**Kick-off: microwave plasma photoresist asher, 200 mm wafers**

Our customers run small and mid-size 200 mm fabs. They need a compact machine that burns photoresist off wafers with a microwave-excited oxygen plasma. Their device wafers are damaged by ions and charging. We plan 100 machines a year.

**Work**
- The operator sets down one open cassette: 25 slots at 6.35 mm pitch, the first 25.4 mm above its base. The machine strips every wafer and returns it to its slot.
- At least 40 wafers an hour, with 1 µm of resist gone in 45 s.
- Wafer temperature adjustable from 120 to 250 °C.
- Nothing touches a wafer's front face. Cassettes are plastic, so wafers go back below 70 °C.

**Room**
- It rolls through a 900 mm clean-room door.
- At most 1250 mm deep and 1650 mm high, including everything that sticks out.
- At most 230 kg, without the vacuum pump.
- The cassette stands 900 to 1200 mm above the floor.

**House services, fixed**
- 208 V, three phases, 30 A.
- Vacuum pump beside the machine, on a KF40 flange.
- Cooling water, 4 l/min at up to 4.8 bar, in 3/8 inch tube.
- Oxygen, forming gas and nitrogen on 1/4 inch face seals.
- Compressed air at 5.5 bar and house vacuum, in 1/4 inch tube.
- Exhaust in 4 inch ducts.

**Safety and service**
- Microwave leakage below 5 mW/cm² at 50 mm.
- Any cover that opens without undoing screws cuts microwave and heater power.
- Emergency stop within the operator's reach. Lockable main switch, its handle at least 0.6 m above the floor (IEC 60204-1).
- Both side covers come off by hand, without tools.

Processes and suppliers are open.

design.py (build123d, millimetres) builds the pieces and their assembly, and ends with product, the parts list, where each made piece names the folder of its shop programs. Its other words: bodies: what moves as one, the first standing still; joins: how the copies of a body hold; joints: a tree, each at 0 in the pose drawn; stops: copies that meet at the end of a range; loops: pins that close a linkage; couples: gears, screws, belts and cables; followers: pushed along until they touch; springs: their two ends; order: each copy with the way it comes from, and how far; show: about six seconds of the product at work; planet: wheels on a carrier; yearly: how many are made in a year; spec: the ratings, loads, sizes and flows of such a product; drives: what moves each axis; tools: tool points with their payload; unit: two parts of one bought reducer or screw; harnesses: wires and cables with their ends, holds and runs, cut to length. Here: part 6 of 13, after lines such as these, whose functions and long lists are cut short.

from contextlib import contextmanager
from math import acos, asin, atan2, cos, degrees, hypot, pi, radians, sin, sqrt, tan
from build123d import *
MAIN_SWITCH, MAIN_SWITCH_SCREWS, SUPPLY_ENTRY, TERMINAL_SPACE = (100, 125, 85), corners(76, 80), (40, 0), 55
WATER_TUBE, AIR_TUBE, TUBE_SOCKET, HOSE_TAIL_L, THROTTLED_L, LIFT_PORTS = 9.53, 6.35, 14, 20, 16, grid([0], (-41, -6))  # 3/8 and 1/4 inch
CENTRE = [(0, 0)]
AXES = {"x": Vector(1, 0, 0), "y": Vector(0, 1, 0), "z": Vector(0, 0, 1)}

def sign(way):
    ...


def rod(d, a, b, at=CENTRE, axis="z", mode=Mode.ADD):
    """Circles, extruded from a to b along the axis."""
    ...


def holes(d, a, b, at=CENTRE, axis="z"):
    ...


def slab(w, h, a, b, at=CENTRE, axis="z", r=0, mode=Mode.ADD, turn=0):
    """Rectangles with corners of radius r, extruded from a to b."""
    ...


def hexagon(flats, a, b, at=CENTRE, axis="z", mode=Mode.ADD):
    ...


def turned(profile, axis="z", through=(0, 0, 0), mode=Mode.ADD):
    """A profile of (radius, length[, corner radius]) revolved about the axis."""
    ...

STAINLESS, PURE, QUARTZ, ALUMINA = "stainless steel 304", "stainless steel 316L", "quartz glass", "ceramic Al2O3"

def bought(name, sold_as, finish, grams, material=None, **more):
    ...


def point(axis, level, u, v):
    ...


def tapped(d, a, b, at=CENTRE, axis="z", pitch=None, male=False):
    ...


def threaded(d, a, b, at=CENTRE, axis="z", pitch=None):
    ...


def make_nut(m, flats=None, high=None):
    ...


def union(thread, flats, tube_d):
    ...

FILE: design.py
@bought("Water union nut", "bulkhead nut 9/16-20", "stainless", 7, STAINLESS, threads=tapped(14.29, 0, 5, pitch=1.27))
def make_water_union_nut():
    return make_nut(14.29, 19, 5)


@bought("Air union", "bulkhead union M12 x 1 for 1/4 tube", "stainless", 35, STAINLESS, threads=threaded(12, 0, -22, pitch=1))
def make_air_union():
    return union(12, 16, AIR_TUBE)


@bought("Mains gland", "cable gland M32 x 1.5, 15 to 21", "black plastic", 28, "PA6", threads=threaded(32, 0, -11, pitch=1.5))
def make_mains_gland():
    with BuildPart() as gland:
        turned([(0, -11), (16, -11), (16, 32, 5), (0, 32)])
        hexagon(36, 0, 6)
        hexagon(36, 12, 26)
        holes(20, -11, 32)
    return gland.part


DISCONNECTOR = "enclosed rotary switch-disconnector, 3-pole 40 A, IP65, padlockable handle, entries M32"


@bought("Main switch", DISCONNECTOR, "#c9cbc8 plastic", 480, "PC V0",
        threads=tapped(4, 0, 10, MAIN_SWITCH_SCREWS, "x") + tapped(32, 0, 12, axis="x", pitch=1.5) + tapped(32, -MAIN_SWITCH[1] / 2, 12 - MAIN_SWITCH[1] / 2, [SUPPLY_ENTRY], pitch=1.5))
def make_main_switch():
    wide, high, deep = MAIN_SWITCH
    with BuildPart() as switch:
        slab(wide, high, 0, deep, axis="x", r=8)
        rod(64, deep, deep + 4, axis="x")
        holes(8.1, deep - 12, deep + 4, axis="x")
        holes(12.2, deep - 14.1, deep - 12, axis="x")
        holes(4, 0, 10, MAIN_SWITCH_SCREWS, "x")
        holes(32, 0, 12, axis="x")
        holes(32, -high / 2, TERMINAL_SPACE - high / 2, [SUPPLY_ENTRY])
    return switch.part


@bought("Main switch handle", DISCONNECTOR, "#c0281e plastic", 25, "PA6")
def make_main_switch_handle():
    with BuildPart() as handle:
        turned([(0, -18.05), (6, -18.05), (6, -16.05), (4, -16.05), (4, 0.05), (26, 0.05), (26, 6, 2), (0, 6)])
        slab(50, 12, 6, 26, r=4)
        holes(8, -6, 6, [(16, 16)], "y")
    return handle.part


# ======================================================================== Places, bodies, joins and order of assembly
# Each call of fit() places the copies of one piece and is the next step of the order.

PLACES, BODIES, JOINS, ORDER = {}, {"frame": []}, [], []
benches, riding = [ORDER], ["frame"]
UP, DOWN, FRONT, REAR, NEAR, FAR = (0, 0, 1), (0, 0, -1), (-1, 0, 0), (1, 0, 0), (0, -1, 0), (0, 1, 0)
FACING = {"+z": Rot(), "-z": Rot(180, 0, 0), "+x": Rot(0, 90, 0), "-x": Rot(0, -90, 0), "+y": Rot(-90, 0, 0), "-y": Rot(90, 0, 0)}
SCREW_STANDARD = {"Cap": "ISO4762", "Pan": "ISO7045", "Flat": "ISO10642", "Button": "ISO7380", "Set": "ISO4026"}


def spots(way, level, at=CENTRE, on=Pos()):
    """Places on a face of one frame or of several, their z pointing that way."""
    return [frame * Pos(*point(way[1], level, *p)) * FACING[way] for frame in (on if isinstance(on, list) else [on]) for p in at]


def where(place, x=0, y=0, z=0):
    return [round(v, 4) for v in (place * Pos(x, y, z)).position]


def heading(place, way):
    return tuple(round(v, 6) + 0.0 for v in (place * Pos(AXES[way[1]] * sign(way))).position - place.position)


def copies(piece, places, body=None):
    places = places if isinstance(places, list) else [places]
    first = len(PLACES.setdefault(piece, [])) + 1
    PLACES[piece] += places
    names = [f"{piece}-{first + k}" for k in range(len(places))]
    BODIES.setdefault(body or riding[-1], []).extend(names)
    return names


def step(names, way, travel=None, **how):
    """way: a direction, or a path of moves from the place outward."""
    route = {} if "in_place" in how else {"path": way} if isinstance(way, list) else {"from": way, "travel": travel}
    benches[-1].append({"put": names, **route, **how})


def join(names, others, kind):
    """Joins copies to one other, or share by share to several."""
    others = others if isinstance(others, list) else [others]
    JOINS.extend([name, others[k * len(others) // len(names)], kind] for k, name in enumerate(names))


def fit(piece, places, way="+z", travel=40, to=None, by=None, body=None, singly=False, **how):
    """way: where it comes from, as one of its own axes ("+z") or in the product's frame. to, by: a join."""
    places = places if isinstance(places, list) else [places]
    names = copies(piece, places, body)
    ways = [heading(place, way) if isinstance(way, str) else way for place in places]
    for k, one in enumerate(ways):
        if singly:
            step([names[k]], one, travel, **how)
        elif one not in ways[:k]:
            step([name for name, other in zip(names, ways) if other == one], one, travel, **how)
    if to:
        join(names, to, by)
    return names


def unit(parts, place, way="+z", travel=40):
    """The parts of one bought unit, {piece: body}, put in together."""
    names = [copies(piece, place, body)[0] for piece, body in parts.items()]
    step(names, heading(place, way) if isinstance(way, str) else way, travel)
    return names


@contextmanager
def group(name, way, travel=None):
    """What is built aside and then put in as one."""
    benches.append([])
    yield
    steps = benches.pop()
    benches[-1].append({"group": name, "steps": steps})
    step(["@" + name], way, travel)


@contextmanager
def moving(body):
    riding.append(body)
    yield
    riding.pop()
